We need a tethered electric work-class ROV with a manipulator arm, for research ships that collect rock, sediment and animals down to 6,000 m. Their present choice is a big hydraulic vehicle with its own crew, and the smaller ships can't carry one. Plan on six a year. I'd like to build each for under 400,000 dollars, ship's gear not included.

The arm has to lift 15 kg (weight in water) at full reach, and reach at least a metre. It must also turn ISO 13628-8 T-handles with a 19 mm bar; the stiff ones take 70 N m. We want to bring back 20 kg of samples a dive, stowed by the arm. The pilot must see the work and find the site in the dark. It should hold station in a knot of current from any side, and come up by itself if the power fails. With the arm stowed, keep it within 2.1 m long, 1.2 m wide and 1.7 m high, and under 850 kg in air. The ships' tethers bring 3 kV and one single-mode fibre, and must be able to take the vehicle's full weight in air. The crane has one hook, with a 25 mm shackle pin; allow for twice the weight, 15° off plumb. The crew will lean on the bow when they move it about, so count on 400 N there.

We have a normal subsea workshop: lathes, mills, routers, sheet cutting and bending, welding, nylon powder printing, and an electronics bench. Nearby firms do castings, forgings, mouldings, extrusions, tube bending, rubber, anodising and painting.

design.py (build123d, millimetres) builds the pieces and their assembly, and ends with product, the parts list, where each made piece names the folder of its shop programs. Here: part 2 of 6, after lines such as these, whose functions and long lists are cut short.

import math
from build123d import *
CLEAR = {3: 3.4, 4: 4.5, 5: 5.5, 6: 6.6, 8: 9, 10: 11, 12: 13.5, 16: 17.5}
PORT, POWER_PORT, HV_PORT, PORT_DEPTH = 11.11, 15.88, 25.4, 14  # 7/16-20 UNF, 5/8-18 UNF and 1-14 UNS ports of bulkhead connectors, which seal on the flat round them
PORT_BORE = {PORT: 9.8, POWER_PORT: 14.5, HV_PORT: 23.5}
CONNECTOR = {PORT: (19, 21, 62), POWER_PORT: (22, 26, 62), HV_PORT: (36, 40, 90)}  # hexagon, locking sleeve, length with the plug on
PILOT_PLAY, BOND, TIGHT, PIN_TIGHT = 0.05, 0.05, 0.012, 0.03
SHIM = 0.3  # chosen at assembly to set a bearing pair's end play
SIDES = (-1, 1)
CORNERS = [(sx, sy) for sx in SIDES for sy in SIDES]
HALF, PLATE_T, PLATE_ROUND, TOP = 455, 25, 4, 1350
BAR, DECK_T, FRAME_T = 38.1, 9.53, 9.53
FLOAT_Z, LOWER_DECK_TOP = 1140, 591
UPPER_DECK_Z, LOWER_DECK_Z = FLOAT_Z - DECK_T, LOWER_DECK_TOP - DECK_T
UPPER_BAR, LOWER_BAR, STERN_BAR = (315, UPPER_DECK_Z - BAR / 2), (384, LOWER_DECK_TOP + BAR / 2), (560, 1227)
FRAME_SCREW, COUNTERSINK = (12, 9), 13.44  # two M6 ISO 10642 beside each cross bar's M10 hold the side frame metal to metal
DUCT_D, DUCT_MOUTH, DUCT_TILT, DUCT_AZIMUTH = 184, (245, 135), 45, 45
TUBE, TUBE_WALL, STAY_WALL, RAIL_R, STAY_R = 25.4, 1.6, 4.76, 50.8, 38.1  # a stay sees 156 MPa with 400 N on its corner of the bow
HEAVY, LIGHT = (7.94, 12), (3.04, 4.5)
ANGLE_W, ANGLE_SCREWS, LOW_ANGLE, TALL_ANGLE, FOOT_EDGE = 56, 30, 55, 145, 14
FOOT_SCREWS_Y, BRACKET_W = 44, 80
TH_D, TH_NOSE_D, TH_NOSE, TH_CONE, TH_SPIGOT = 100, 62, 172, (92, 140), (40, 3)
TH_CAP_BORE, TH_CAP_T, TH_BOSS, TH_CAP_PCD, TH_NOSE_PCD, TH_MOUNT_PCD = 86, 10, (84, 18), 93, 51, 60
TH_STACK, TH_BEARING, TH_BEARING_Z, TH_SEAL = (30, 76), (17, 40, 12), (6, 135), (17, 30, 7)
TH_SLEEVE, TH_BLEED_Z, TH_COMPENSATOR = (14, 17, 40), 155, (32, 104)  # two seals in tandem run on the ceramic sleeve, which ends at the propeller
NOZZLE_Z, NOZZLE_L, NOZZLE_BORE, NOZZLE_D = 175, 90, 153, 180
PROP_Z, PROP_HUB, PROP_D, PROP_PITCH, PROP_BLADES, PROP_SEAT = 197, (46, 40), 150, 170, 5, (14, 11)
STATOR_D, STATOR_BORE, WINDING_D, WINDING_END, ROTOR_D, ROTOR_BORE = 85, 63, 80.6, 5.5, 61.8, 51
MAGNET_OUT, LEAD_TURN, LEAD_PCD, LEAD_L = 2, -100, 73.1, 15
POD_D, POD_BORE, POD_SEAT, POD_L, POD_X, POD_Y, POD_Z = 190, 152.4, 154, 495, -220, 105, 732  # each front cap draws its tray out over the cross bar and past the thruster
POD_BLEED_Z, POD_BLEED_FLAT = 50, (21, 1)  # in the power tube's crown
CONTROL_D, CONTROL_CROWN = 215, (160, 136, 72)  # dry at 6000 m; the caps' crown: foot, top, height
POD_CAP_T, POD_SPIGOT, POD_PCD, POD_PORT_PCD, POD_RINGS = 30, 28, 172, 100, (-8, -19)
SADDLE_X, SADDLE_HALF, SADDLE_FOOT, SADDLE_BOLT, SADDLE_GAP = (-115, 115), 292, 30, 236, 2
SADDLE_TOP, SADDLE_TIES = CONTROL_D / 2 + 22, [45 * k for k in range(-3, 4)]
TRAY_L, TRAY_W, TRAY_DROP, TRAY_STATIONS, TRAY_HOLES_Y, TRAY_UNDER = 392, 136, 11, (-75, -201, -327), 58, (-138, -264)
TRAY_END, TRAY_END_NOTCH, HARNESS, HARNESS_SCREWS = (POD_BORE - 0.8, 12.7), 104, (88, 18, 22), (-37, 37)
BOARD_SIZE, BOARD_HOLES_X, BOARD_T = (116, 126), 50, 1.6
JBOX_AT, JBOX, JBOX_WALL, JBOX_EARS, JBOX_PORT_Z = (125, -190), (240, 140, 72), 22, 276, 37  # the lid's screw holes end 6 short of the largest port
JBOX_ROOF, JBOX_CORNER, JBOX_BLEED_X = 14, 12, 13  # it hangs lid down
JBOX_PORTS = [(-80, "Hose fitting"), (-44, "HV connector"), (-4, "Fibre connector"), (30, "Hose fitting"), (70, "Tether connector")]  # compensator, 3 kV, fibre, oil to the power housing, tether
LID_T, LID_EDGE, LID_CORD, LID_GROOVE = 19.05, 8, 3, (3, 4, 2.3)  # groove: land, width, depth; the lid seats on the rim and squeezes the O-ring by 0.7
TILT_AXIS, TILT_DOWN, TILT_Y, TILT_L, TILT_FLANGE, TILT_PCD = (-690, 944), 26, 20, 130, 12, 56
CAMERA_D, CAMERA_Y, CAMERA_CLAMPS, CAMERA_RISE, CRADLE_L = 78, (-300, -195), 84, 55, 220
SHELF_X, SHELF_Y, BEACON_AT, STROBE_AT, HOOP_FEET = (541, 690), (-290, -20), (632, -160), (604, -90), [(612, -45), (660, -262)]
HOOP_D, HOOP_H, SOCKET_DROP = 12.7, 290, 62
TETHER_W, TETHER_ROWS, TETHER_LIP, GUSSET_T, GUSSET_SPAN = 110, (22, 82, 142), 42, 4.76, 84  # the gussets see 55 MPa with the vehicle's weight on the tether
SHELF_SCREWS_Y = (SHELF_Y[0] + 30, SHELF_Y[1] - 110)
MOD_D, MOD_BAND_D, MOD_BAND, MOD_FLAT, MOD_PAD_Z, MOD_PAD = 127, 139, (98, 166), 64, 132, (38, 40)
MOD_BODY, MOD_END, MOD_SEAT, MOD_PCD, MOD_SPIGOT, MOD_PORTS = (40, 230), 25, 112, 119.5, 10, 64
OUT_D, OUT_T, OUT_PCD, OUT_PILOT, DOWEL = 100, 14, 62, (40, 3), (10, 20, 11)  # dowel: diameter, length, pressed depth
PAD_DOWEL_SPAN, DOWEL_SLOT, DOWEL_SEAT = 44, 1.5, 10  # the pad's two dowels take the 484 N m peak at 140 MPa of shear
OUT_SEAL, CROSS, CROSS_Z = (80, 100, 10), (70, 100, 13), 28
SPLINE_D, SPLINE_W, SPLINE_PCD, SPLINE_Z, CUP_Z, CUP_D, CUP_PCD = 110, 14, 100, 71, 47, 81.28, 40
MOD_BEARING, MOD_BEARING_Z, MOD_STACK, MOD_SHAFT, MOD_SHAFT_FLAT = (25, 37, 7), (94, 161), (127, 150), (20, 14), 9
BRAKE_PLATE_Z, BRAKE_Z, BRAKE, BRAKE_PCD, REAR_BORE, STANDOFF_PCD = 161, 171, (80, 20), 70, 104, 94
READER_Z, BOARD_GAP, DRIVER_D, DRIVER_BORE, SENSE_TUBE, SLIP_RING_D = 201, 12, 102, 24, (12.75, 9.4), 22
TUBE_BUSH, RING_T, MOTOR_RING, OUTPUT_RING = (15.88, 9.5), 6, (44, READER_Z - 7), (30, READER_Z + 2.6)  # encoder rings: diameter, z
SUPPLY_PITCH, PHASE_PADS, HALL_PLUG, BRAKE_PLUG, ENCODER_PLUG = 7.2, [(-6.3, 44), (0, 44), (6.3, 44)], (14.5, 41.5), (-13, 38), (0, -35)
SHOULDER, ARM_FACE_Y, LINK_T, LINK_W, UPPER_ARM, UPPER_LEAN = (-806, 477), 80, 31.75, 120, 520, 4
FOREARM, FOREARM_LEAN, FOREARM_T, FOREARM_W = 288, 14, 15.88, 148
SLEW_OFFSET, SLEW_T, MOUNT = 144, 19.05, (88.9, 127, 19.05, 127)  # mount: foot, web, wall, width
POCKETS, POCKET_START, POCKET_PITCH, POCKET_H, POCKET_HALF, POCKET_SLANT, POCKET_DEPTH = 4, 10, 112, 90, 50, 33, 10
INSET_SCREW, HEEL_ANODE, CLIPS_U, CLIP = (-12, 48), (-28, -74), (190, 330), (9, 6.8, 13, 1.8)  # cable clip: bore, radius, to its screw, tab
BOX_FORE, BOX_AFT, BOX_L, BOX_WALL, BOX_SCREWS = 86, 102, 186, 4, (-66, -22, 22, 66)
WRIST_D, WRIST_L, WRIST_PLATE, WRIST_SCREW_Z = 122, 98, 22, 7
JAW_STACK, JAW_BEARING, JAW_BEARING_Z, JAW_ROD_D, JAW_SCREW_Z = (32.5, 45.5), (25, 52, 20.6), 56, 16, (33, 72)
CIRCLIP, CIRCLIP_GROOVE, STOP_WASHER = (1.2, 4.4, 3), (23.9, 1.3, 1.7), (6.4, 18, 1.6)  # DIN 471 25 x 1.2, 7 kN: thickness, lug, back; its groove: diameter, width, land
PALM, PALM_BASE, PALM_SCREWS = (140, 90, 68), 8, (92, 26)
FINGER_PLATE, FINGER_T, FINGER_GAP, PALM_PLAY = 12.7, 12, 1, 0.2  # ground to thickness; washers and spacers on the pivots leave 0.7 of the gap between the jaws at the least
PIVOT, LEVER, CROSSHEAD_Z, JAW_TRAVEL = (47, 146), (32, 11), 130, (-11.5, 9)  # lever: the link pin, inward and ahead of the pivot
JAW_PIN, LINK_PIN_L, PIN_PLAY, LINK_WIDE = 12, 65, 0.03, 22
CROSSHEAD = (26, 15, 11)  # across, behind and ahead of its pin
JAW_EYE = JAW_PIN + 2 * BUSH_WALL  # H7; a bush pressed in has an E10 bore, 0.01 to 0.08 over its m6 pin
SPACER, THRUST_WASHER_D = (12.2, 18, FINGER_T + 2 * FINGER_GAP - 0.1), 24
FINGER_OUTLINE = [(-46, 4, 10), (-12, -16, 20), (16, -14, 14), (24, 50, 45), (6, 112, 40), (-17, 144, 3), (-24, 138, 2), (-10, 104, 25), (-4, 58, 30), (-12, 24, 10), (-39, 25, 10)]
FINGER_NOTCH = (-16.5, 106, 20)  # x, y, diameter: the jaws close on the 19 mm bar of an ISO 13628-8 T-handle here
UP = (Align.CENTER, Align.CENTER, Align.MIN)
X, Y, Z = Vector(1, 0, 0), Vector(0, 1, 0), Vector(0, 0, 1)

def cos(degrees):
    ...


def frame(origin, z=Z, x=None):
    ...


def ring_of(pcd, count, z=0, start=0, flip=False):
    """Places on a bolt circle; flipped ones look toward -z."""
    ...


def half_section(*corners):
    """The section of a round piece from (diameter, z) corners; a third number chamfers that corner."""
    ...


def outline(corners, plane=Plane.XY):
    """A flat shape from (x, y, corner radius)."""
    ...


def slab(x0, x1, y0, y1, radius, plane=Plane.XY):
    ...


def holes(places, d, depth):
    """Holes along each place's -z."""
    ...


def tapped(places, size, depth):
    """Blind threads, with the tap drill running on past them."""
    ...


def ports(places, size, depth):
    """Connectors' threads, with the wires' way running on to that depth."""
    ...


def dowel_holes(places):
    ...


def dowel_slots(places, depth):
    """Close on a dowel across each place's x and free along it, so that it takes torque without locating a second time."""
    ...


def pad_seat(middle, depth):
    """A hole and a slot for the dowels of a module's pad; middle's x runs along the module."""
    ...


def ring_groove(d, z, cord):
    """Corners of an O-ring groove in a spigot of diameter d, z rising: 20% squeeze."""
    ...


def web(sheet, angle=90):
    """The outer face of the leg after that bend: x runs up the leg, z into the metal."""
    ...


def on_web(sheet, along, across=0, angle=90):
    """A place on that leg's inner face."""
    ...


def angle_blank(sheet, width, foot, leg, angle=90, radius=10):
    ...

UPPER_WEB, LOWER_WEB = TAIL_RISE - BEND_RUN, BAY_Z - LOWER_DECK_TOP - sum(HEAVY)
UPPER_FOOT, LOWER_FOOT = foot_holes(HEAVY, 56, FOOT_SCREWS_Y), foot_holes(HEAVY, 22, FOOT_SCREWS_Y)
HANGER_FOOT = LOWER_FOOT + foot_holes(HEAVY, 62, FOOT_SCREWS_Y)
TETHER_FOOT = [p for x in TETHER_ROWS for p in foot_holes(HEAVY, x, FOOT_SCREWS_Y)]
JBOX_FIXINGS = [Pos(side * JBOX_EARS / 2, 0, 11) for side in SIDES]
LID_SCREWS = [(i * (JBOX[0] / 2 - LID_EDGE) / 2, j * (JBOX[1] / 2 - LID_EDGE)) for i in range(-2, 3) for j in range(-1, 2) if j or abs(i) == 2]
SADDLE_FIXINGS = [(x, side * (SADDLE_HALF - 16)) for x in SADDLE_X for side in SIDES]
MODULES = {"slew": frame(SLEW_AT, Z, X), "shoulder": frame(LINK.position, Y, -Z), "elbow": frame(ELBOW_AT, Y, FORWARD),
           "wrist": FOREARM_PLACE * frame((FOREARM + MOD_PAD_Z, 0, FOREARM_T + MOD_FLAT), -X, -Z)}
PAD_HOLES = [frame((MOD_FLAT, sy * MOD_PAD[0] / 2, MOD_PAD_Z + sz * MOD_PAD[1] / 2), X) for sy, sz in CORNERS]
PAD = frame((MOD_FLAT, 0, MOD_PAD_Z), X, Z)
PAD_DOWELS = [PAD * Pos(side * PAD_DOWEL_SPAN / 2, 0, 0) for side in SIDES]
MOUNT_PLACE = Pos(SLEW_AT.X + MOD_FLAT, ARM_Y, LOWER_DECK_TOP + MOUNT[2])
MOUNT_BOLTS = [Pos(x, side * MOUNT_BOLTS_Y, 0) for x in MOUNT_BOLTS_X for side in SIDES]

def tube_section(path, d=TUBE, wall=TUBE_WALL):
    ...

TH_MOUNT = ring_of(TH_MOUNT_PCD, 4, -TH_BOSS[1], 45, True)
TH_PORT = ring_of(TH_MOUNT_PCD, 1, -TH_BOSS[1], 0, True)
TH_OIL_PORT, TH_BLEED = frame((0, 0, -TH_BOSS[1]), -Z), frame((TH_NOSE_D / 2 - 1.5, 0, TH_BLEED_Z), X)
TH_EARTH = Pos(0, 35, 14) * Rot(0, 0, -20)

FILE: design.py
def make_thruster_cap():
    spigot, seat = TH_CAP_BORE - PILOT_PLAY, TH_BEARING_Z[0]
    with BuildPart() as cap:
        revolve(half_section((0, -TH_BOSS[1]), (TH_BOSS[0], -TH_BOSS[1], 0.5), (TH_BOSS[0], -TH_CAP_T), (TH_D, -TH_CAP_T, 0.5), (TH_D, 0), (spigot, 0), *ring_groove(spigot, 7, 3), (spigot, 14, 1),
                             (48, 14), (48, seat + TH_BEARING[2], 0.5), (TH_BEARING[1] - TIGHT, seat + TH_BEARING[2], 0.5), (TH_BEARING[1] - TIGHT, seat - SHIM), (TH_BEARING[1] - 5, seat - SHIM), (TH_BEARING[1] - 5, seat - 3), (0, seat - 3)), Axis.Z)
        holes(ring_of(TH_CAP_PCD, 4, -TH_CAP_T, 22.5, True), CLEAR[4], TH_CAP_T)
        tapped(TH_MOUNT, 8, 18)
        ports(TH_PORT + [TH_OIL_PORT], PORT, TH_BOSS[1] + 14)
        tapped([TH_EARTH], 4, 9)
    return cap.part


def make_thruster_shaft():
    journal, wide, seat = TH_BEARING[0] + TIGHT, TH_BEARING[2], ROTOR_BORE - 0.03
    hub_end, relief, stem, shoulder = PROP_Z + PROP_HUB[1] - 1, TH_BEARING[0] - 0.1, TH_SLEEVE[0] - BOND, PROP_Z - TH_SLEEVE[2]
    with BuildPart() as shaft:
        revolve(half_section((0, TH_BEARING_Z[0]), (journal, TH_BEARING_Z[0], 0.5), (journal, TH_BEARING_Z[0] + wide), (22, TH_BEARING_Z[0] + wide), (22, TH_STACK[0]), (seat, TH_STACK[0], 0.5),
                             (seat, TH_STACK[1]), (54, TH_STACK[1]), (54, TH_STACK[1] + 3), (22, TH_STACK[1] + 3), (22, TH_BEARING_Z[1]), (journal, TH_BEARING_Z[1]), (journal, TH_BEARING_Z[1] + wide + 1),
                             (relief, TH_BEARING_Z[1] + wide + 2), (relief, shoulder, 0.3), (stem, shoulder), (stem, hub_end, 0.5), (10, hub_end), (10, hub_end + 18, 1), (0, hub_end + 18)), Axis.Z)
        with Locations(*[(side * (PROP_SEAT[1] / 2 + 5), 0, PROP_Z) for side in SIDES]):
            Box(10, 20, PROP_HUB[1], align=UP, mode=Mode.SUBTRACT)  # drive flats
    return shaft.part


def make_nozzle():
    r, outer, end = NOZZLE_BORE / 2, NOZZLE_D / 2, NOZZLE_Z + NOZZLE_L
    with BuildPart() as nozzle:
        with BuildSketch(Plane.XZ):
            with BuildLine():
                RadiusArc((outer - 6, NOZZLE_Z), (r, NOZZLE_Z + 24), 45)
                Polyline((r, NOZZLE_Z + 24), (r, end - 26), (r + 2.5, end), (r + 6.5, end), (outer, NOZZLE_Z + 3))
                RadiusArc((outer, NOZZLE_Z + 3), (outer - 6, NOZZLE_Z), 4)
            make_face()
        revolve(axis=Axis.Z)
        with Locations((0, 0, TH_NOSE)):
            Cylinder(TH_NOSE_D / 2, PROP_Z - TH_NOSE - 3, align=UP)
        with BuildSketch(Plane.XY.offset(NOZZLE_Z + 4)):
            with PolarLocations((outer + TH_NOSE_D / 2) / 2 - 4, 4):
                Rectangle(outer - TH_NOSE_D / 2, 7)
        extrude(amount=14)
        holes([Pos(0, 0, PROP_Z)], TH_BEARING[0] + 4, PROP_Z - TH_NOSE)
        holes([Pos(0, 0, TH_NOSE + TH_SPIGOT[1])], TH_SPIGOT[0] + 0.4, TH_SPIGOT[1])
        holes(ring_of(TH_NOSE_PCD, 4, PROP_Z, 45), CLEAR[4], PROP_Z - TH_NOSE)
        holes(ring_of(TH_NOSE_PCD, 4, PROP_Z, 45), 8, PROP_Z - TH_NOSE - 8)
    return nozzle.part


def make_propeller(hand):
    chord = 28
    with BuildSketch(Plane.XY.offset(6)) as root:
        Circle(PROP_D / 2)
        Rectangle(PROP_D, 10, align=(Align.MIN, Align.CENTER), mode=Mode.INTERSECT)
        Circle(PROP_HUB[0] / 2 - 4, mode=Mode.SUBTRACT)
    twist = hand * 360 * chord / PROP_PITCH
    edges = [(10, -2.5 * hand, 0), (PROP_D, -2.5 * hand, 0)] + [(*tuple(Vector(x, 2.5 * hand).rotate(Axis.Z, twist))[:2], 0) for x in (PROP_D, 10)]
    with BuildPart() as blade:
        add(Solid.extrude_linear_with_rotation(root.sketch.face(), (0, 0, 6), (0, 0, chord), twist))
        extrude(outline(edges), PROP_HUB[1], dir=Z, mode=Mode.INTERSECT)  # blunt edges
    with BuildPart() as propeller:
        revolve(half_section((0, 0), (PROP_HUB[0], 0, 1), (PROP_HUB[0], PROP_HUB[1], 4), (0, PROP_HUB[1])), Axis.Z)
        with PolarLocations(0, PROP_BLADES):
            add(blade.part)
        with BuildSketch():
            Circle(PROP_SEAT[0] / 2 + 0.15)
            Rectangle(PROP_SEAT[1] + 0.3, 20, mode=Mode.INTERSECT)
        extrude(amount=PROP_HUB[1], mode=Mode.SUBTRACT)
    return propeller.part


def make_right_propeller():
    return make_propeller(1)


def make_left_propeller():
    return make_propeller(-1)


def make_thruster_bracket(angle, leg, foot):
    with BuildPart() as bracket:
        angle_blank(HEAVY, BRACKET_W, FOOT_EDGE - foot[0].position.X, leg + 52, angle)
        holes(foot + [on_web(HEAVY, leg, 0, angle) * p for p in ring_of(TH_MOUNT_PCD, 4, 0, 45)], CLEAR[8], HEAVY[0])
        holes([on_web(HEAVY, leg + TH_MOUNT_PCD / 2, 0, angle)], 25, HEAVY[0])
        holes([on_web(HEAVY, leg, 0, angle)], TH_COMPENSATOR[0] + 2, HEAVY[0])
        extrude(slab(leg, leg + TH_MOUNT_PCD / 2, -7, 7, 0, web(HEAVY, angle)), HEAVY[0], dir=web(HEAVY, angle).z_dir, mode=Mode.SUBTRACT)  # joins the two
    return bracket.part


def make_upper_thruster_bracket():
    return make_thruster_bracket(DUCT_TILT, UPPER_WEB, UPPER_FOOT)


def make_lower_thruster_bracket():
    return make_thruster_bracket(90, LOWER_WEB, LOWER_FOOT)


# ---------------------------------------------------------------- Pressure housings

CAP_FACE = {"Control": CONTROL_CROWN[2], "Power": POD_CAP_T}
POD_PORTS = {kind: ring_of(POD_PORT_PCD, 6, face, 30) + [Pos(0, 0, face)] for kind, face in CAP_FACE.items()}
POD_BLEED = frame((0, POD_D / 2 - POD_BLEED_FLAT[1], POD_BLEED_Z), Y)
# What stands in ports 0 to 6 of the front and the rear cap; ports 3, 4 and 5 lie below the tray, 6 in the middle
POD_FITTINGS = {"Control": (("Depth sensor", *["Bulkhead connector"] * 5, "Link connector"),
                            ("Bulkhead connector", "Bulkhead connector", "Fibre connector", "Bulkhead connector", "Bulkhead connector", "Vent valve", "Link connector")),
                "Power": ((*["Oil connector"] * 3, "Power connector", "Oil connector", "HV connector", "Hose fitting"),
                          (*["Oil connector"] * 3, "Power connector", "Oil connector", "Filler plug", "Oil connector"))}
LARGE_FITTINGS = {"Link connector": POWER_PORT, "Power connector": POWER_PORT, "HV connector": HV_PORT, "Tether connector": HV_PORT, "Filler plug": HV_PORT}
TRAY_LEG = 22
TRAY_FIXINGS = [on_web(LIGHT, TRAY_LEG - 6, side * 15) for side in SIDES]
TRAY_PLACE = frame((0, -TRAY_DROP, -POD_SPIGOT - sum(LIGHT)), Y, Z)
TRAY_OVER = Pos(0, 0, LIGHT[0]) * Rot(180, 0, 0)  # its tab points down
TRAY_END_X = -TRAY_L - 1 - TRAY_END[1] / 2
HARNESS_X = TRAY_END_X - 3
BOARD_HOLES = [(sx * BOARD_HOLES_X, sy * TRAY_HOLES_Y) for sx, sy in CORNERS]
DRIVER_HOLES = ring_of(STANDOFF_PCD, 3)
CAP_EARTH, CAP_ANODE = frame((-12, 26, -POD_SPIGOT), -Z, X), Pos(76, 0, POD_CAP_T)


def port_of(fitting):
    return LARGE_FITTINGS.get(fitting, PORT)


def make_pod_tube(outside):
    with BuildPart() as tube:
        end = [(POD_BORE, POD_SPIGOT + 4), (POD_SEAT, POD_SPIGOT + 2), (POD_SEAT, 0, 1.5), (outside, 0, 1)]
        revolve(half_section(*end, *[(d, POD_L - z, *edge) for d, z, *edge in end[::-1]]), Axis.Z)
        tapped(ring_of(POD_PCD, 4, POD_L, 45) + ring_of(POD_PCD, 4, 0, 45, True), 6, 12)
    return tube.part


def make_power_tube():
    d, deep = POD_BLEED_FLAT
    with BuildPart() as tube:
        add(make_pod_tube(POD_D))
        holes([POD_BLEED * Pos(0, 0, deep)], d, deep)
        ports([POD_BLEED], PORT, (POD_D - POD_BORE) / 2)
    return tube.part


def make_pod_cap(kind):
    spigot, (foot, top, _), face = POD_SEAT - 0.1, CONTROL_CROWN, CAP_FACE[kind]
    crown = [(foot, POD_CAP_T), (top, face)] * (face > POD_CAP_T)
    with BuildPart() as cap:
        revolve(half_section((0, -POD_SPIGOT), (spigot, -POD_SPIGOT, 1.5), *ring_groove(spigot, POD_RINGS[1], 4), *ring_groove(spigot, POD_RINGS[0], 4), (spigot, 0), (POD_D, 0), (POD_D, POD_CAP_T, 2), *crown, (0, face)), Axis.Z)
        holes(ring_of(POD_PCD, 4, POD_CAP_T, 45), CLEAR[6], POD_CAP_T)
        holes(ring_of(POD_PCD, 2, POD_CAP_T, 90), 10, POD_CAP_T)  # two M10 x 60 jack the spigot out here
        for place, fitting in zip(POD_PORTS[kind], POD_FITTINGS[kind][0]):
            ports([place], port_of(fitting), face + POD_SPIGOT)
        tapped([TRAY_PLACE * TRAY_OVER * p * Pos(0, 0, -LIGHT[0]) for p in TRAY_FIXINGS], 5, 11)
    return cap.part


def make_power_cap():
    with BuildPart() as cap:
        add(make_pod_cap("Power"))
        tapped([CAP_EARTH], 4, 9)
        tapped([CAP_ANODE], 5, 7.5)
    return cap.part


def make_tray():
    with BuildPart() as tray:
        extrude(slab(-TRAY_L, -4, -TRAY_W / 2, TRAY_W / 2, 4), LIGHT[0], dir=Z)
        extrude(slab(HARNESS_X - HARNESS[1] / 2, -TRAY_L + 10, -HARNESS[0] / 2, HARNESS[0] / 2, 4), LIGHT[0], dir=Z)
        angle_blank(LIGHT, 50, 20, TRAY_LEG + 4, radius=4)
        holes(TRAY_FIXINGS, CLEAR[5], LIGHT[0])
        spots = ([(x, side * TRAY_HOLES_Y) for x in TRAY_STATIONS for side in SIDES] + [(x, 0) for x in TRAY_UNDER] + [(TRAY_STATIONS[0] + x, y) for x, y in BOARD_HOLES]
                 + [(TRAY_END_X, y) for y in HARNESS_SCREWS])
        holes([Pos(*p, LIGHT[0]) for p in spots], CLEAR[4], LIGHT[0])
    return tray.part


def make_tray_end():
    """Slides in the tube's bore and carries the tray's far end, which leaves 26 MPa in the loaded sheet."""
    (d, thick), notch = TRAY_END, TRAY_END_NOTCH / 2
    with BuildPart() as end:
        Cylinder(d / 2, thick, align=UP)
        extrude(slab(-notch, notch, -TRAY_DROP, d, 7), thick, dir=Z, mode=Mode.SUBTRACT)
        extrude(slab(-d, d, 0.3 * d, d, 0), thick, dir=Z, mode=Mode.SUBTRACT)
        holes([Pos(0, -d / 4 - TRAY_DROP / 2, thick)], 40, thick)  # lets air or oil by
        tapped([frame((y, -TRAY_DROP, thick / 2), Y) for y in HARNESS_SCREWS], 4, 12)
    return end.part


def make_saddle():
    high = POD_Z - LOWER_DECK_TOP
    starboard = [(SADDLE_HALF, 0, 2), (SADDLE_HALF, SADDLE_FOOT, 4), (SADDLE_BOLT + 16, SADDLE_FOOT, 7), (SADDLE_BOLT + 16, high - SADDLE_GAP / 2, 4)]
    with BuildPart() as saddle:
        extrude(outline(starboard + [(-x, y, r) for x, y, r in starboard[::-1]]), PLATE_T, dir=Z)
        for side, d in zip(SIDES, (CONTROL_D, POD_D)):
            holes([Pos(side * POD_Y, high, PLATE_T)], d, PLATE_T)
        holes([frame((y, SADDLE_FOOT, PLATE_T / 2), Y) for _, y in SADDLE_FIXINGS[:2]], CLEAR[8], SADDLE_FOOT + 1)
        tapped([frame((side * SADDLE_BOLT, high - SADDLE_GAP / 2, PLATE_T / 2), Y) for side in SIDES], 10, 32)
    return saddle.part


def make_saddle_cap():
    starboard = [(SADDLE_BOLT + 16, SADDLE_GAP / 2, 2), (SADDLE_BOLT + 16, 40, 3), (SADDLE_BOLT - 18, 40, 7), (SADDLE_BOLT - 18, 85, 30), (POD_Y + 70, SADDLE_TOP, 40)]
    with BuildPart() as cap:
        extrude(outline(starboard + [(-x, y, r) for x, y, r in starboard[::-1]]), PLATE_T, dir=Z)
        for side, d in zip(SIDES, (CONTROL_D, POD_D)):
            holes([Pos(side * POD_Y, 0, PLATE_T)], d, PLATE_T)
        tapped([frame((y, SADDLE_TOP, PLATE_T / 2), Y) for y in SADDLE_TIES], 5, 11)
        holes([frame((side * SADDLE_BOLT, 40, PLATE_T / 2), Y) for side in SIDES], CLEAR[10], 40)
    return cap.part


JBOX_PORT_PLACES = [frame((x, JBOX[1] / 2, JBOX_PORT_Z), Y) for x, _ in JBOX_PORTS]
TERMINAL_SCREWS = [Pos(side * 50, 0, JBOX_ROOF) for side in SIDES]
JBOX_EARTH = Pos(-30, -36, JBOX_ROOF)
JBOX_BLEED = frame((JBOX_BLEED_X, JBOX[1] / 2, JBOX_ROOF + 5), Y)  # its crown is level with the roof


def box_room(grow, z):
    """The outline of the junction box's room, grown by so much all round."""
    x, y = [size / 2 - JBOX_WALL + grow for size in JBOX[:2]]
    return slab(-x, x, -y, y, JBOX_CORNER + grow, Plane.XY.offset(z))


def make_junction_box():
    (long, wide, high), (land, groove, deep) = JBOX, LID_GROOVE
    with BuildPart() as box:
        extrude(slab(-JBOX_EARS / 2 - 12, JBOX_EARS / 2 + 12, -wide / 2, wide / 2, 10), 11, dir=Z)
        extrude(slab(-long / 2, long / 2, -wide / 2, wide / 2, 10), high, dir=Z)
        extrude(box_room(0, JBOX_ROOF), high, dir=Z, mode=Mode.SUBTRACT)
        extrude(box_room(land + groove, high - deep) - box_room(land, high - deep), deep, dir=Z, mode=Mode.SUBTRACT)
        holes(JBOX_FIXINGS, CLEAR[8], 11)
        tapped([Pos(*p, high) for p in LID_SCREWS], 5, 13)
        tapped(TERMINAL_SCREWS + [JBOX_EARTH], 4, 8.5)
        ports([JBOX_BLEED], PORT, JBOX_WALL)
        for place, (_, fitting) in zip(JBOX_PORT_PLACES, JBOX_PORTS):
            ports([place], port_of(fitting), JBOX_WALL)
    return box.part


def make_junction_lid():
    long, wide, _ = JBOX
    with BuildPart() as lid:
        extrude(slab(-long / 2, long / 2, -wide / 2, wide / 2, 10), LID_T, dir=Z)
        holes([Pos(*p, LID_T) for p in LID_SCREWS], CLEAR[5], LID_T)
    return lid.part


def make_control_board():
    with BuildPart() as board:
        extrude(slab(-BOARD_SIZE[0] / 2, BOARD_SIZE[0] / 2, -BOARD_SIZE[1] / 2, BOARD_SIZE[1] / 2, 0), BOARD_T, dir=Z)
        holes([Pos(*p, BOARD_T) for p in BOARD_HOLES], 4.3, BOARD_T)
    return board.part


def make_driver_board():
    with BuildPart() as board:
        Cylinder(DRIVER_D / 2, BOARD_T, align=UP)
        Hole(DRIVER_BORE / 2)
        holes([Pos(0, 0, BOARD_T) * p for p in DRIVER_HOLES], 3.2, BOARD_T)
        holes([Pos(sx * MOD_PORTS / 2, sy * SUPPLY_PITCH / 2, BOARD_T) for sx, sy in CORNERS], 3, BOARD_T)  # supply wires
        holes([Pos(*p, BOARD_T) for p in PHASE_PADS], 1.75, BOARD_T)
    return board.part


# ---------------------------------------------------------------- Instrument mounts

HANGER_WEB = UPPER_DECK_Z - TILT_AXIS[1] - sum(HEAVY)
HANGER_SCREWS = [on_web(HEAVY, HANGER_WEB) * p for p in ring_of(TILT_PCD, 4, 0, 45)]
CRADLE_WEB = CAMERA_RISE + HEAVY[0] - sum(HEAVY)
CRADLE_Y = TILT_Y - TILT_L - TILT_FLANGE - sum(HEAVY)
CRADLE_SCREWS = [on_web(HEAVY, CRADLE_WEB) * p for p in ring_of(44, 4, 0, 45)]
CRADLE_CLAMPS = [Pos(y - CRADLE_Y, side * CAMERA_CLAMPS / 2, 0) for y in CAMERA_Y for side in SIDES]
SOCKET_SEAT = on_web(HEAVY, SOCKET_DROP - sum(HEAVY))
SHELF_Z = STERN_BAR[1] - BAR / 2 - HEAVY[0]


def make_tilt_hanger():
    with BuildPart() as hanger:
        angle_blank(HEAVY, BRACKET_W, FOOT_EDGE - HANGER_FOOT[-1].position.X, HANGER_WEB + 40)
        holes(HANGER_FOOT, CLEAR[8], HEAVY[0])
        holes(HANGER_SCREWS, CLEAR[6], HEAVY[0])
    return hanger.part


def make_camera_cradle():
    reach = CRADLE_Y - CAMERA_Y[0] + 45
    with BuildPart() as cradle:
        extrude(slab(-reach, -24, -CRADLE_L / 2, CRADLE_L / 2, 14), HEAVY[0], dir=Z)
        angle_blank(HEAVY, BRACKET_W, 40, CRADLE_WEB + 34)
        holes(CRADLE_SCREWS, CLEAR[6], HEAVY[0])
        holes([p * Pos(0, 0, HEAVY[0]) for p in CRADLE_CLAMPS], CLEAR[8], HEAVY[0])
    return cradle.part


def make_tether_hanger():
    with BuildPart() as hanger:
        angle_blank(HEAVY, TETHER_W, FOOT_EDGE + TETHER_ROWS[-1], SOCKET_DROP - sum(HEAVY) + TETHER_LIP)
        holes(TETHER_FOOT, CLEAR[8], HEAVY[0])
        holes([SOCKET_SEAT], 40.5, HEAVY[0])
        holes([SOCKET_SEAT * p for p in ring_of(58, 2, 0, 90)], CLEAR[6], HEAVY[0])
    return hanger.part


def make_hanger_gusset():
    """Stands in the tether hanger's corner, clipped to clear the bend."""
    (foot, leg), toe, top = HEAVY, -TETHER_ROWS[-1] - 6, SOCKET_DROP + TETHER_LIP - 8
    with BuildPart() as gusset:
        extrude(outline([(toe, foot, 0), (-2, foot, 0), (leg, foot + leg + 2, 0), (leg, top, 0), (-10, top, 10), (toe, foot + 10, 4)]), GUSSET_T, dir=Z)
    return gusset.part


def make_tether_socket():
    """The tether's armour is potted in the cone; its core runs on to the junction box."""
    with BuildPart() as socket:
        revolve(half_section((34, 12, 0.5), (72, 12, 1), (72, 0), (40, 0), (40, -35), (28, -85, 1), (20, -85, 1), (20, -55)), Axis.Z)
        holes(ring_of(58, 2, 12, 90), 6, 12)
    return socket.part


def make_stern_shelf():
    with BuildPart() as shelf:
        extrude(slab(*SHELF_X, *SHELF_Y, 12), HEAVY[0], dir=Z)
        holes([Pos(*p, HEAVY[0]) for p in [(STERN_BAR[0], y) for y in SHELF_SCREWS_Y] + [BEACON_AT, STROBE_AT]], CLEAR[8], HEAVY[0])
        holes([Pos(*p, HEAVY[0]) for p in HOOP_FEET], CLEAR[6], HEAVY[0])
    return shelf.part


HOOP_SPAN, HOOP_R = math.dist(*HOOP_FEET), 75


def make_beacon_hoop():
    with BuildPart() as hoop:
        with BuildLine() as path:
            FilletPolyline((0, 0), (0, HOOP_H), (HOOP_SPAN, HOOP_H), (HOOP_SPAN, 0), radius=HOOP_R)
        sweep(tube_section(path.wire(), HOOP_D, 0), path.wire())
        tapped([frame((x, 0, 0), -Y) for x in (0, HOOP_SPAN)], 6, 13)
    return hoop.part


# ---------------------------------------------------------------- Arm module

OUT_BOLTS, OUT_DOWELS = ring_of(OUT_PCD, 4, 0, 45, True), ring_of(OUT_PCD, 1, 0, 0, True)  # a pilot and one dowel, as on an ISO 9409 flange
NOSE_SCREWS, CAP_SCREWS, SPLINE_SCREWS, CUP_SCREWS = 12, 6, 16, 8
OIL_HOLE = frame((SENSE_TUBE[0] / 2, 0, 66), X)
MOD_PORT_PLACES = ring_of(MOD_PORTS, 2, MOD_BODY[1] + MOD_END)
MOD_OIL_PORT, MOD_ANODE = ring_of(MOD_PORTS + 10, 2, MOD_BODY[1] + MOD_END, 90)
MOTOR_RING_SCREW = frame((MOTOR_RING[0] / 2, 0, MOTOR_RING[1] + RING_T / 2), X)
SLIP_RING_SCREW, OUTPUT_RING_SCREW = [Rot(0, 0, turn) * frame((OUTPUT_RING[0] / 2, 0, OUTPUT_RING[1] + RING_T / 2), X) for turn in (0, 90)]
WRIST_BOARDS_TOP = READER_Z + BOARD_T + 2 * (BOARD_GAP + BOARD_T)

SPLINE_BACK, CROSS_BACK, SPACER_SEAT = SPLINE_Z + SPLINE_W, CROSS_Z + CROSS[2], MOD_BODY[0] + MOD_SPIGOT + 4
SHAFT_END, CAP_FLOOR = READER_Z - 2, MOD_BODY[1] + MOD_END - PORT_DEPTH + 2
SLIP_RING_Z = (CAP_FLOOR - 22, CAP_FLOOR + 6)


def make_module_housing():
    (front, back), seat = MOD_BODY, MOD_BEARING_Z[0]
    with BuildPart() as housing:
        revolve(half_section((MOD_SEAT, front, 0.8), (MOD_D, front, 0.5), (MOD_D, MOD_BAND[0]), (MOD_BAND_D, MOD_BAND[0], 2), (MOD_BAND_D, MOD_BAND[1], 2), (MOD_D, MOD_BAND[1]), (MOD_D, back, 0.5),
                             (MOD_SEAT, back, 0.8), (MOD_SEAT, back - MOD_SPIGOT - 1), (REAR_BORE, back - MOD_SPIGOT - 1, 0.5), (REAR_BORE, BRAKE_PLATE_Z), (STATOR_D + BOND, BRAKE_PLATE_Z, 0.5),
                             (STATOR_D + BOND, MOD_STACK[0]), (WINDING_D + 2, MOD_STACK[0]), (WINDING_D + 2, seat + MOD_BEARING[2]), (MOD_BEARING[1] - TIGHT, seat + MOD_BEARING[2], 0.5), (MOD_BEARING[1] - TIGHT, seat),
                             (34, seat), (34, SPLINE_BACK + 3), (84, SPLINE_BACK + 3), (84, SPLINE_BACK), (SPLINE_D + 0.02, SPLINE_BACK), (SPLINE_D + 0.02, SPACER_SEAT), (MOD_SEAT, SPACER_SEAT)), Axis.Z)
        with Locations((MOD_FLAT + 10, 0, MOD_PAD_Z)):
            Box(20, MOD_D, 100, mode=Mode.SUBTRACT)
        tapped(PAD_HOLES, 8, 18)
        dowel_holes(PAD_DOWELS)
        tapped(ring_of(MOD_PCD, NOSE_SCREWS, front, 15, True) + ring_of(MOD_PCD, CAP_SCREWS, back, 30), 4, 12)
        tapped(ring_of(SPLINE_PCD, SPLINE_SCREWS, SPLINE_BACK, 0, True), 5, 13)
        tapped(ring_of(STANDOFF_PCD, 3, BRAKE_PLATE_Z, 60), 4, 12)
    return housing.part


def make_module_nose():
    front, back, spigot = MOD_BODY[0] - MOD_END, MOD_BODY[0], MOD_SEAT - PILOT_PLAY
    with BuildPart() as nose:
        revolve(half_section((OUT_SEAL[1], front, 0.8), (MOD_D, front, 0.5), (MOD_D, back, 0.5), (spigot, back), *ring_groove(spigot, back + 5, 2), (spigot, back + MOD_SPIGOT, 0.8), (CROSS[1], back + MOD_SPIGOT, 0.5),
                             (CROSS[1], CROSS_Z), (90, CROSS_Z), (90, front + OUT_SEAL[2] + 0.3), (OUT_SEAL[1], front + OUT_SEAL[2] + 0.3)), Axis.Z)
        holes(ring_of(MOD_PCD, NOSE_SCREWS, back, 15), CLEAR[4], MOD_END)
    return nose.part


def make_module_cap():
    front, back, spigot = MOD_BODY[1], MOD_BODY[1] + MOD_END, MOD_SEAT - PILOT_PLAY
    with BuildPart() as cap:
        revolve(half_section((0, back), (0, CAP_FLOOR + 7), (SLIP_RING_D + 2, CAP_FLOOR + 7), (SLIP_RING_D + 2, CAP_FLOOR, 0.5), (REAR_BORE, CAP_FLOOR), (REAR_BORE, front - MOD_SPIGOT), (spigot, front - MOD_SPIGOT, 0.8),
                             *ring_groove(spigot, front - 5, 2), (spigot, front), (MOD_D, front, 0.5), (MOD_D, back, 0.5)), Axis.Z)
        holes(ring_of(MOD_PCD, CAP_SCREWS, back, 30), CLEAR[4], MOD_END)
        holes(MOD_PORT_PLACES, POWER_PORT, back - CAP_FLOOR)
        holes([MOD_OIL_PORT], PORT, back - CAP_FLOOR)
        tapped([MOD_ANODE], 5, 7.5)
    return cap.part


def make_output_flange():
    (pilot, proud), seat = OUT_PILOT, CROSS[0] + TIGHT
    with BuildPart() as flange:
        revolve(half_section((CONNECTOR[PORT][0] + 1, -proud), (pilot - PILOT_PLAY, -proud, 0.5), (pilot - PILOT_PLAY, 0), (OUT_D, 0, 1), (OUT_D, OUT_T, 0.5), (OUT_SEAL[0], OUT_T), (OUT_SEAL[0], CROSS_Z, 1), (seat, CROSS_Z),
                             (seat, CROSS_BACK - 0.1, 0.5), (26, CROSS_BACK - 0.1, 0.5), (26, CROSS_BACK - 5), (SENSE_TUBE[0], CROSS_BACK - 5), (SENSE_TUBE[0], 20), (PORT_BORE[PORT], 20), (PORT_BORE[PORT], 12), (PORT, 12), (PORT, 0),
                             (CONNECTOR[PORT][0] + 1, 0)), Axis.Z)
        tapped(OUT_BOLTS, 10, 19)
        dowel_holes(OUT_DOWELS)
        tapped(ring_of(CUP_PCD, CUP_SCREWS, CROSS_BACK - 0.1, 22.5), 8, 19)
    return flange.part


def make_output_hub():
    with BuildPart() as hub:
        revolve(half_section((16, CROSS_BACK - 4), (26 - PILOT_PLAY, CROSS_BACK - 4, 0.5), (26 - PILOT_PLAY, CROSS_BACK), (80, CROSS_BACK, 0.5), (80, CUP_Z - 1.5, 0.5), (52, CUP_Z - 1.5), (52, CUP_Z),
                             (26 - PILOT_PLAY, CUP_Z), (26 - PILOT_PLAY, CUP_Z + 4, 0.5), (16, CUP_Z + 4)), Axis.Z)
        holes(ring_of(CUP_PCD, CUP_SCREWS, CUP_Z, 22.5), CLEAR[8], CUP_Z - CROSS_BACK)
    return hub.part


def make_bearing_spacer():
    """Faced to fit, so that the nose's screws clamp the output bearing's split ring."""
    with BuildPart() as spacer:
        revolve(half_section((90, CROSS_BACK), (CROSS[1] - 0.1, CROSS_BACK, 0.5), (CROSS[1] - 0.1, SPACER_SEAT - 3.5), (MOD_SEAT - 0.2, SPACER_SEAT - 3.5), (MOD_SEAT - 0.2, SPACER_SEAT), (90, SPACER_SEAT)), Axis.Z)
    return spacer.part


def make_motor_shaft():
    (end, bore), journal, wide, seat = MOD_SHAFT, MOD_BEARING[0] + TIGHT, MOD_BEARING[2], ROTOR_BORE - 0.03
    end, front, back = end - 0.03, MOD_STACK[0] - MAGNET_OUT, MOD_STACK[1] + MAGNET_OUT
    with BuildPart() as shaft:
        revolve(half_section((bore, SPLINE_Z), (end, SPLINE_Z, 0.5), (end, SPLINE_Z + 20), (journal, SPLINE_Z + 20, 0.5), (journal, MOD_BEARING_Z[0] + wide), (28, MOD_BEARING_Z[0] + wide), (28, front - 3),
                             (54, front - 3), (54, front), (seat, front), (seat, back, 0.5), (28, back), (28, MOD_BEARING_Z[1]), (journal, MOD_BEARING_Z[1]),
                             (journal, BRAKE_Z + 1, 0.5), (end, BRAKE_Z + 1), (end, SHAFT_END, 0.5),
                             (TUBE_BUSH[0] - PIN_TIGHT, SHAFT_END), (TUBE_BUSH[0] - PIN_TIGHT, SHAFT_END - TUBE_BUSH[1]), (bore, SHAFT_END - TUBE_BUSH[1])), Axis.Z)
        for z0, z1 in ((SPLINE_Z, SPLINE_Z + 20), (BRAKE_Z + 1, SHAFT_END)):
            with Locations((MOD_SHAFT_FLAT + 5, 0, z0)):
                Box(10, 20, z1 - z0, align=UP, mode=Mode.SUBTRACT)  # flats for the wave generator and the brake disc
    return shaft.part


def make_sense_tube():
    """Carries the output's angle back to its encoder, and the jaw's wires and oil forward; its far end runs in a bush in the motor shaft."""
    with BuildPart() as tube:
        revolve(half_section((SENSE_TUBE[1], 20), (SENSE_TUBE[0] - BOND, 20, 0.4), (SENSE_TUBE[0] - BOND, READER_Z + 9, 0.4), (SENSE_TUBE[1], READER_Z + 9)), Axis.Z)
        holes([OIL_HOLE], 4, SENSE_TUBE[0] / 2)
        holes([SLIP_RING_SCREW], CLEAR[3], OUTPUT_RING[0] / 2)
    return tube.part


def make_brake_plate():
    seat, rim = MOD_BEARING_Z[1] + MOD_BEARING[2] + SHIM, REAR_BORE - 0.12
    with BuildPart() as plate:
        revolve(half_section((MOD_BEARING[1] - TIGHT, BRAKE_PLATE_Z, 0.5), (rim, BRAKE_PLATE_Z, 0.8), (rim, BRAKE_Z, 0.5), (34, BRAKE_Z), (34, seat), (MOD_BEARING[1] - TIGHT, seat)), Axis.Z)
        holes(ring_of(STANDOFF_PCD, 3, BRAKE_Z, 60), CLEAR[4], BRAKE_Z - BRAKE_PLATE_Z)
        holes(ring_of(BRAKE_PCD, 3, BRAKE_Z, 30) + ring_of(STANDOFF_PCD, 3, BRAKE_Z), 3, BRAKE_Z - BRAKE_PLATE_Z)
        extrude(slab(-18, 18, 31, 48, 6, Plane.XY.offset(BRAKE_PLATE_Z)), BRAKE_Z - BRAKE_PLATE_Z, dir=Z, mode=Mode.SUBTRACT)  # motor leads
    return plate.part


# ---------------------------------------------------------------- Arm links

LINK_TURN = POCKET_SLANT
LINK_BOLTS = [Pos(0, u, 0) * p for u in (0, UPPER_ARM) for p in ring_of(OUT_PCD, 4, 0, 45 + LINK_TURN)]
LINK_DOWELS = [Pos(0, u, 0) * p for u in (0, UPPER_ARM) for p in ring_of(OUT_PCD, 1, 0, LINK_TURN, True)]
CLIP_PLACES = [frame((0, u, 0), -Z, X) for u in CLIPS_U]
LINK_GRIPS = [11, 11] + [21] * 6
POCKET_PLACES = [Pos(0, POCKET_START + POCKET_PITCH * k, LINK_T - POCKET_DEPTH) for k in range(POCKETS)]


def pocket_shape(gap, plane):
    half, rise = POCKET_HALF - gap, math.tan(math.radians(POCKET_SLANT))
    low, high, radius = gap / cos(POCKET_SLANT), POCKET_H - gap / cos(POCKET_SLANT), 7 - gap
    return outline([(-half, low - half * rise, radius), (half, low + half * rise, radius), (half, high + half * rise, radius), (-half, high - half * rise, radius)], plane)


def make_upper_arm():
    half = LINK_W / 2
    with BuildPart() as link:
        extrude(outline([(-half, -108, 14), (-18, -108, 20), (half, -32, 20), (half, UPPER_ARM + half, half - 5), (-half, UPPER_ARM + half, half - 5)]), LINK_T, dir=Z)
        for place in POCKET_PLACES:
            extrude(pocket_shape(0, Plane(place)), POCKET_DEPTH, dir=Z, mode=Mode.SUBTRACT)
        tapped([place * Pos(*INSET_SCREW) for place in POCKET_PLACES], 6, 12)
        tapped([Pos(*HEEL_ANODE, LINK_T)], 5, 10)
        for bolt, grip in zip(LINK_BOLTS, LINK_GRIPS):
            holes([bolt * Pos(0, 0, LINK_T)], CLEAR[10], LINK_T)
            holes([bolt * Pos(0, 0, LINK_T)], 17, LINK_T - grip)
        holes([frame((0, u, 0), -Z) for u in (0, UPPER_ARM)], OUT_PILOT[0], OUT_PILOT[1] + 1)
        dowel_slots(LINK_DOWELS, DOWEL_SEAT)
        tapped([p * Pos(CLIP[2], 0, 0) for p in CLIP_PLACES], 5, 12)
    return link.part


def make_arm_inset():
    with BuildPart() as inset:
        extrude(pocket_shape(0.5, Plane.XY), POCKET_DEPTH - 2, dir=Z)
        holes([Pos(*INSET_SCREW, POCKET_DEPTH - 2)], CLEAR[6], POCKET_DEPTH - 2)
    return inset.part


def pad_places(x, z):
    """A module's four pad screws about x, for a module whose axis runs along y."""
    return [Pos(x + sx * MOD_PAD[0] / 2, sy * MOD_PAD[1] / 2, z) for sx, sy in CORNERS]


def make_slew_plate():
    with BuildPart() as plate:
        extrude(outline([(54, -54, 48), (54, 54, 48), (-SLEW_OFFSET - 34, 38, 12), (-SLEW_OFFSET - 34, -38, 12)]), SLEW_T, dir=Z)
        holes(ring_of(OUT_PCD, 4, SLEW_T, 45), CLEAR[10], SLEW_T)
        dowel_slots(ring_of(OUT_PCD, 1, SLEW_T), DOWEL_SEAT)
        pad_seat(frame((-SLEW_OFFSET, 0, SLEW_T), Z, Y), DOWEL_SEAT)
        holes(pad_places(-SLEW_OFFSET, SLEW_T), CLEAR[8], SLEW_T)
        holes([Pos(0, 0, SLEW_T)], OUT_PILOT[0], OUT_PILOT[1] + 1)
    return plate.part


WRIST_PAD = [Pos(FOREARM + sx * MOD_PAD[1] / 2, sy * MOD_PAD[0] / 2, FOREARM_T) for sx, sy in CORNERS]
BOX_FIXINGS = [frame((FOREARM + x, side * FOREARM_W / 2, FOREARM_T / 2), Y * side) for side in SIDES for x in BOX_SCREWS]


def make_forearm_plate():
    half, tip = FOREARM_W / 2, FOREARM + BOX_L / 2 - BOX_WALL - 2
    starboard = [(-36, 42, 12), (FOREARM - BOX_L / 2 + BOX_WALL + 2, 42, 8), (FOREARM - BOX_L / 2 + BOX_WALL + 2, half, 6), (tip, half, 6)]
    with BuildPart() as plate:
        extrude(outline(starboard + [(x, -y, r) for x, y, r in starboard[::-1]]), FOREARM_T, dir=Z)
        holes(pad_places(0, FOREARM_T) + WRIST_PAD, CLEAR[8], FOREARM_T)
        pad_seat(frame((0, 0, FOREARM_T), Z, Y), FOREARM_T)
        pad_seat(Pos(FOREARM, 0, FOREARM_T), FOREARM_T)
        tapped(BOX_FIXINGS, 4, 10)
    return plate.part


def make_arm_mount():
    foot, drop, wall, wide = MOUNT
    with BuildPart() as mount:
        extrude(outline([(0, 0, 0), (foot, 0, 0), (foot, -wall, 0), (wall, -wall, 0), (wall, -drop, 0), (0, -drop, 0)], Plane.XZ), wide / 2, both=True)
        holes(MOUNT_BOLTS, CLEAR[12], wall)
        holes([MOUNT_PLACE.inverse() * MODULES["slew"] * p * Pos(0, 0, wall) for p in PAD_HOLES], CLEAR[8], wall)
        pad_seat(MOUNT_PLACE.inverse() * MODULES["slew"] * PAD * Rot(180, 0, 0), DOWEL_SEAT)
    return mount.part


def make_forearm_box():
    """One of two like halves: x along the forearm, y forward from the wrist's axis, z out from the seam."""
    high, plate_y = FOREARM_W / 2 + BOX_WALL, -MOD_FLAT - FOREARM_T / 2
    with BuildPart() as box:
        extrude(slab(-BOX_L / 2, BOX_L / 2, -BOX_AFT, BOX_FORE, 0), high, dir=Z)
        fillet(box.edges().filter_by(Axis.Z) + box.edges().group_by(Axis.Z)[-1], 6)
        extrude(slab(BOX_WALL - BOX_L / 2, BOX_L / 2 - BOX_WALL, BOX_WALL - BOX_AFT, BOX_FORE - BOX_WALL, 2), high - BOX_WALL, dir=Z, mode=Mode.SUBTRACT)
        holes([frame((BOX_L / 2, 0, 0), X)], MOD_D + 1.5, BOX_L)
        extrude(slab(-BOX_L / 2, BOX_L / 2, plate_y - FOREARM_T / 2 - 0.5, -MOD_FLAT + 22, 0), 45.5, dir=Z, mode=Mode.SUBTRACT)
        holes([Pos(x, plate_y, high) for x in BOX_SCREWS], CLEAR[4], BOX_WALL)
    return box.part


# ---------------------------------------------------------------- Hand

WRIST_SCREWS = [Rot(0, 0, 90 * k) * frame((WRIST_D / 2, 0, WRIST_SCREW_Z), X) for k in range(4)]
WRIST_SEAT, WRIST_RECESS, WRIST_FLOOR, FACE_GROOVE = 110, 81, 11, (84, 2.6, 1.6)
WRIST_MOUTH, WRIST_STEP = WRIST_SEAT + 2, 11  # the screws' holes open into the wider mouth, which the O-ring passes untouched
JAW_NUT_Z = (JAW_SCREW_Z[0] + JAW_TRAVEL[1], JAW_SCREW_Z[1] + JAW_TRAVEL[0])  # the stop washer meets the nut when open, the rod when shut
JAW_BEARING_END = JAW_BEARING_Z + JAW_BEARING[2]
PALM_FIXINGS = [Pos(sx * PALM_SCREWS[0] / 2, sy * PALM_SCREWS[1] / 2, 0) for sx, sy in CORNERS]
LAYER = FINGER_T + FINGER_GAP
PALM_GAP = 5 * LAYER + FINGER_GAP + PALM_PLAY
LINK_L = math.hypot(PIVOT[0] - LEVER[0], PIVOT[1] + LEVER[1] - CROSSHEAD_Z)


def make_wrist_plate():
    spigot, (ring, wide, deep) = WRIST_SEAT - PILOT_PLAY, FACE_GROOVE
    with BuildPart() as plate:
        revolve(half_section((OUT_PILOT[0], 0, 0.5), (WRIST_MOUTH - PILOT_PLAY, 0, 0.5), (WRIST_MOUTH - PILOT_PLAY, WRIST_STEP), (spigot, WRIST_STEP), *ring_groove(spigot, 16.5, 2),
                             (spigot, WRIST_PLATE, 0.8), (WRIST_RECESS, WRIST_PLATE), (WRIST_RECESS, WRIST_FLOOR), (14, WRIST_FLOOR), (14, OUT_PILOT[1] + 1), (OUT_PILOT[0], OUT_PILOT[1] + 1)), Axis.Z)
        revolve(half_section((ring, 0), (ring + 2 * wide, 0), (ring + 2 * wide, deep), (ring, deep)), Axis.Z, mode=Mode.SUBTRACT)
        holes(ring_of(OUT_PCD, 4, WRIST_FLOOR, 45), CLEAR[10], WRIST_FLOOR)
        dowel_slots(ring_of(OUT_PCD, 1, WRIST_FLOOR), WRIST_FLOOR)
        tapped([p * Pos(0, 0, (WRIST_MOUTH - WRIST_D) / 2 + 0.2) for p in WRIST_SCREWS], 5, 12.5)
    return plate.part


def make_wrist_barrel():
    with BuildPart() as barrel:
        revolve(half_section((WRIST_MOUTH, 0, 0.5), (WRIST_D, 0, 1), (WRIST_D, WRIST_L, 4), (JAW_ROD_D + 8, WRIST_L, 0.5), (JAW_ROD_D + 8, WRIST_L - 6), (JAW_ROD_D, WRIST_L - 6), (JAW_ROD_D, JAW_BEARING_END + 5),
                             (44, JAW_BEARING_END + 5), (44, JAW_BEARING_END), (JAW_BEARING[1] + BOND, JAW_BEARING_END), (JAW_BEARING[1] + BOND, JAW_STACK[1] + 8, 0.5), (WINDING_D + 2, JAW_STACK[1] + 8), (WINDING_D + 2, JAW_STACK[1]),
                             (STATOR_D + BOND, JAW_STACK[1]), (STATOR_D + BOND, WRIST_PLATE, 0.5), (WRIST_SEAT, WRIST_PLATE), (WRIST_SEAT, WRIST_STEP + 3), (WRIST_MOUTH, WRIST_STEP + 0.3)), Axis.Z)
        holes(WRIST_SCREWS, CLEAR[5], 8)
        holes(WRIST_SCREWS, 9.5, 1.5)
        tapped([Pos(0, 0, WRIST_L) * p for p in PALM_FIXINGS], 6, 14)
    return barrel.part


def make_nut_hub():
    journal, seat, front, back = JAW_BEARING[0] + TIGHT, ROTOR_BORE - 0.03, JAW_STACK[0] - MAGNET_OUT, JAW_STACK[1] + MAGNET_OUT
    root, wide, land = CIRCLIP_GROOVE
    groove = [(journal, JAW_BEARING_END), (root, JAW_BEARING_END), (root, JAW_BEARING_END + wide), (journal, JAW_BEARING_END + wide)]
    end = JAW_BEARING_END + wide + land + 0.3
    with BuildPart() as hub:
        revolve(half_section((20 + BOND, front, 0.5), (seat, front, 0.5), (seat, back), (54, back), (54, back + 3), (31, back + 3), (31, JAW_BEARING_Z), (journal, JAW_BEARING_Z),
                             *groove, (journal, end, 0.3), (JAW_ROD_D + 1, end), (JAW_ROD_D + 1, JAW_NUT_Z[1]), (20 + BOND, JAW_NUT_Z[1])), Axis.Z)
    return hub.part


def make_jaw_rod():
    (head, behind, ahead), stem = CROSSHEAD, JAW_ROD_D - PILOT_PLAY
    with BuildPart() as rod:
        revolve(half_section((0, JAW_SCREW_Z[1]), (stem, JAW_SCREW_Z[1], 1), (stem, CROSSHEAD_Z - behind), (head, CROSSHEAD_Z - behind, 1), (head, CROSSHEAD_Z + ahead, 3), (0, CROSSHEAD_Z + ahead)), Axis.Z)
        with Locations(*[(0, side * (FINGER_T / 2 + 5), CROSSHEAD_Z - behind + 2) for side in SIDES]):
            Box(head, 10, behind + ahead, align=UP, mode=Mode.SUBTRACT)
        holes([frame((0, head / 2, CROSSHEAD_Z), Y)], JAW_PIN - PIN_TIGHT, head)
        tapped([frame((0, 0, JAW_SCREW_Z[1]), -Z)], 8, 14)
    return rod.part


def make_palm():
    (long, wide, high), pivot_z = PALM, PIVOT[1] - WRIST_L
    with BuildPart() as palm:
        extrude(outline([(-long / 2, 0, 0), (long / 2, 0, 0), (long / 2 - 5, high, 14), (5 - long / 2, high, 14)], Plane.XZ), wide / 2, both=True)
        with Locations((0, 0, PALM_BASE)):
            Box(long, PALM_GAP, high, align=UP, mode=Mode.SUBTRACT)
        holes([frame((side * PIVOT[0], wide / 2, pivot_z), Y) for side in SIDES], JAW_PIN - PIN_TIGHT, wide)
        holes([frame((0, wide / 2, CROSSHEAD_Z - WRIST_L), Y)], JAW_PIN + 1, wide)  # the crosshead pin goes in here
        holes([Pos(0, 0, PALM_BASE)], JAW_ROD_D + 1, PALM_BASE)  # its rim keeps the rod seal in
        holes([Pos(0, 0, PALM_BASE)], CROSSHEAD[0] + 1, PALM_BASE / 2)
        holes([Pos(0, 0, PALM_BASE) * p for p in PALM_FIXINGS], CLEAR[6], PALM_BASE)
    return palm.part


def make_finger():
    with BuildPart() as finger:
        extrude(outline(FINGER_OUTLINE), FINGER_T, dir=Z)
        holes([Pos(*FINGER_NOTCH[:2], FINGER_T)], FINGER_NOTCH[2], FINGER_T)
        holes([Pos(0, 0, FINGER_T)], JAW_EYE, FINGER_T)
        holes([Pos(-LEVER[0], LEVER[1], FINGER_T)], JAW_PIN - PIN_TIGHT, FINGER_T)
    return finger.part


def make_jaw_link():
    with BuildPart() as link:
        with BuildSketch():
            with Locations((LINK_L / 2, 0)):
                SlotCenterToCenter(LINK_L, LINK_WIDE)
        extrude(amount=FINGER_T)
        holes([Pos(x, 0, FINGER_T) for x in (0, LINK_L)], JAW_EYE, FINGER_T)
    return link.part


def make_finger_spacer():
    bore, outer, long = SPACER
    with BuildPart() as spacer:
        revolve(half_section((bore, 0), (outer, 0, 0.5), (outer, long, 0.5), (bore, long)), Axis.Z)
    return spacer.part


# ---------------------------------------------------------------- Bought parts

CAP_HEADS = {3: (5.5, 2.5), 4: (7, 3), 5: (8.5, 4), 6: (10, 5), 8: (13, 6), 10: (16, 8), 12: (18, 10), 16: (24, 14)}  # ISO 4762: head, key
BUTTON_HEADS = {4: (7.6, 2.2, 2.5), 5: (9.5, 2.75, 3), 6: (10.5, 3.3, 4), 8: (14, 4.4, 5), 10: (17.5, 5.5, 6)}  # ISO 7380: head, height, key

WASHERS = {5: (5.3, 10, 1), 6: (6.4, 12, 1.6), 8: (8.4, 16, 1.6), 10: (10.5, 20, 2), 12: (13, 24, 2.5)}  # ISO 7089: bore, across, thickness


def hexagon(across, z):
    with BuildSketch(Plane.XY.offset(z)) as shape:
        RegularPolygon(across / 2, 6, major_radius=False)
    return shape.sketch


def make_round(*corners):
    with BuildPart() as piece:
        revolve(half_section(*corners), Axis.Z)
    return piece.part


def make_ring(bore, outer, z0, z1):
    return make_round((bore, z0), (outer, z0), (outer, z1), (bore, z1))


def make_washer(size):
    bore, across, thick = WASHERS[size]
    return make_ring(bore, across, 0, thick)


def make_screw(size, length):
    head, key = CAP_HEADS[size]
    with BuildPart() as screw:
        revolve(half_section((0, -length), (size, -length, 0.4), (size, 0), (head, 0), (head, size, size / 10), (0, size)), Axis.Z)
        extrude(hexagon(key, size), -0.55 * size, mode=Mode.SUBTRACT)
    return screw.part


def make_button_screw(size, length):
    head, high, key = BUTTON_HEADS[size]
    with BuildPart() as screw:
        revolve(half_section((0, -length), (size, -length, 0.4), (size, 0), (head, 0), (head, 0.15 * high), (0.8 * head, 0.6 * high), (0.45 * head, high), (0, high)), Axis.Z)
        extrude(hexagon(key, high), -0.6 * high, mode=Mode.SUBTRACT)
    return screw.part


def make_lock_nut(size, across, high):
    with BuildPart() as nut:
        extrude(hexagon(across, 0), 0.75 * high)
        Cylinder(0.45 * across, high, align=UP)
        Hole(size / 2)
    return nut.part


def make_flat_screw(size, length):
    with BuildPart() as screw:
        revolve(half_section((0, -length), (size, -length, 0.4), (size, (size - COUNTERSINK) / 2), (COUNTERSINK, 0), (0, 0)), Axis.Z)
        extrude(hexagon(4, 0), -2.6, mode=Mode.SUBTRACT)
    return screw.part


def make_set_screw(size, length):
    with BuildPart() as screw:
        revolve(half_section((0, -length), (size, -length, 0.35), (size, 0), (0, 0)), Axis.Z)
        extrude(hexagon(size / 2, 0), -size, mode=Mode.SUBTRACT)
    return screw.part


def make_port_plug(port):
    """The O-ring in the underside of its head is not drawn."""
    head = CONNECTOR[port][0]
    with BuildPart() as plug:
        revolve(half_section((0, -9), (port, -9, 0.8), (port, 0), (head, 0), (head, 2.8, 0.4), (0, 2.8)), Axis.Z)
        extrude(hexagon(round(0.45 * port), 2.8), -5, mode=Mode.SUBTRACT)
    return plug.part


def make_screwed_in(d, long, across):
    """A round unit that screws into a small port by a hexagon at its foot; the O-ring under it is not drawn."""
    with BuildPart() as unit:
        revolve(half_section((0, -12), (PORT, -12, 0.8), (PORT, 0), (d, 0), (d, long, 1.5), (0, long)), Axis.Z)
        extrude(hexagon(across, 0), 8)
    return unit.part


def make_thruster_compensator():
    d, long = TH_COMPENSATOR
    with BuildPart() as compensator:
        revolve(half_section((0, -12), (PORT, -12, 0.8), (PORT, 0), (d, 0, 1), (d, long - 10, 2), (6, long - 10), (6, long + 10), (0, long + 10)), Axis.Z)  # the rod shows its level
        extrude(hexagon(19, long - 10), 10)
    return compensator.part


def make_circlip():
    (thick, lug, back), inner, gap = CIRCLIP, CIRCLIP_GROOVE[0] / 2, 4.2
    across = gap / 2 + 2
    with BuildPart() as ring:
        with BuildSketch():
            with Locations((0, 0.2 * back)):
                Circle(inner + 0.8 * back)
            with Locations((-across, -0.6 * inner), (across, -0.6 * inner)):
                Rectangle(4, inner + lug, align=(Align.CENTER, Align.MAX))
            Circle(inner + lug, mode=Mode.INTERSECT)
            Circle(inner, mode=Mode.SUBTRACT)
            Rectangle(gap, inner + 2 * lug, align=(Align.CENTER, Align.MAX), mode=Mode.SUBTRACT)
            with Locations(*[(side * across, -math.sqrt((inner + lug - 2) ** 2 - across**2)) for side in SIDES]):
                Circle(1, mode=Mode.SUBTRACT)  # for the pliers
        extrude(amount=thick)
    return ring.part


def make_rod_cap():
    outer = TUBE + 3.2
    return make_round((0, 0), (TUBE - 0.04, 0), (TUBE - 0.04, -13), (outer, -13), (outer, 4, 1.2), (0, 4))


def make_tube_plug(wall=TUBE_WALL):
    bore = TUBE - 2 * wall
    ribs = [corner for z in (-3, -6, -9, -12) for corner in ((bore - 2.4, z + 0.9), (bore + 0.04, z + 0.9), (bore + 0.04, z), (bore - 2.4, z))]
    return make_round((5, 4), (25, 4, 1.4), (25, 0), (bore - 2.4, 0), *ribs, (bore - 2.4, -13), (bore - 5.6, -13), (bore - 5.6, 0), (5, 0))


def make_cable_clip():
    """The cable runs along y."""
    bore, radius, screw, tab = CLIP
    with BuildPart() as clip:
        extrude(slab(0, screw + 6, -6, 6, 0), tab, dir=Z)
        with Locations(frame((0, 0, radius), Y)):
            Cylinder(radius, 14.4)
            Cylinder(bore / 2, 14.4, mode=Mode.SUBTRACT)
        holes([Pos(screw, 0, tab)], 5.3, tab)
    return clip.part
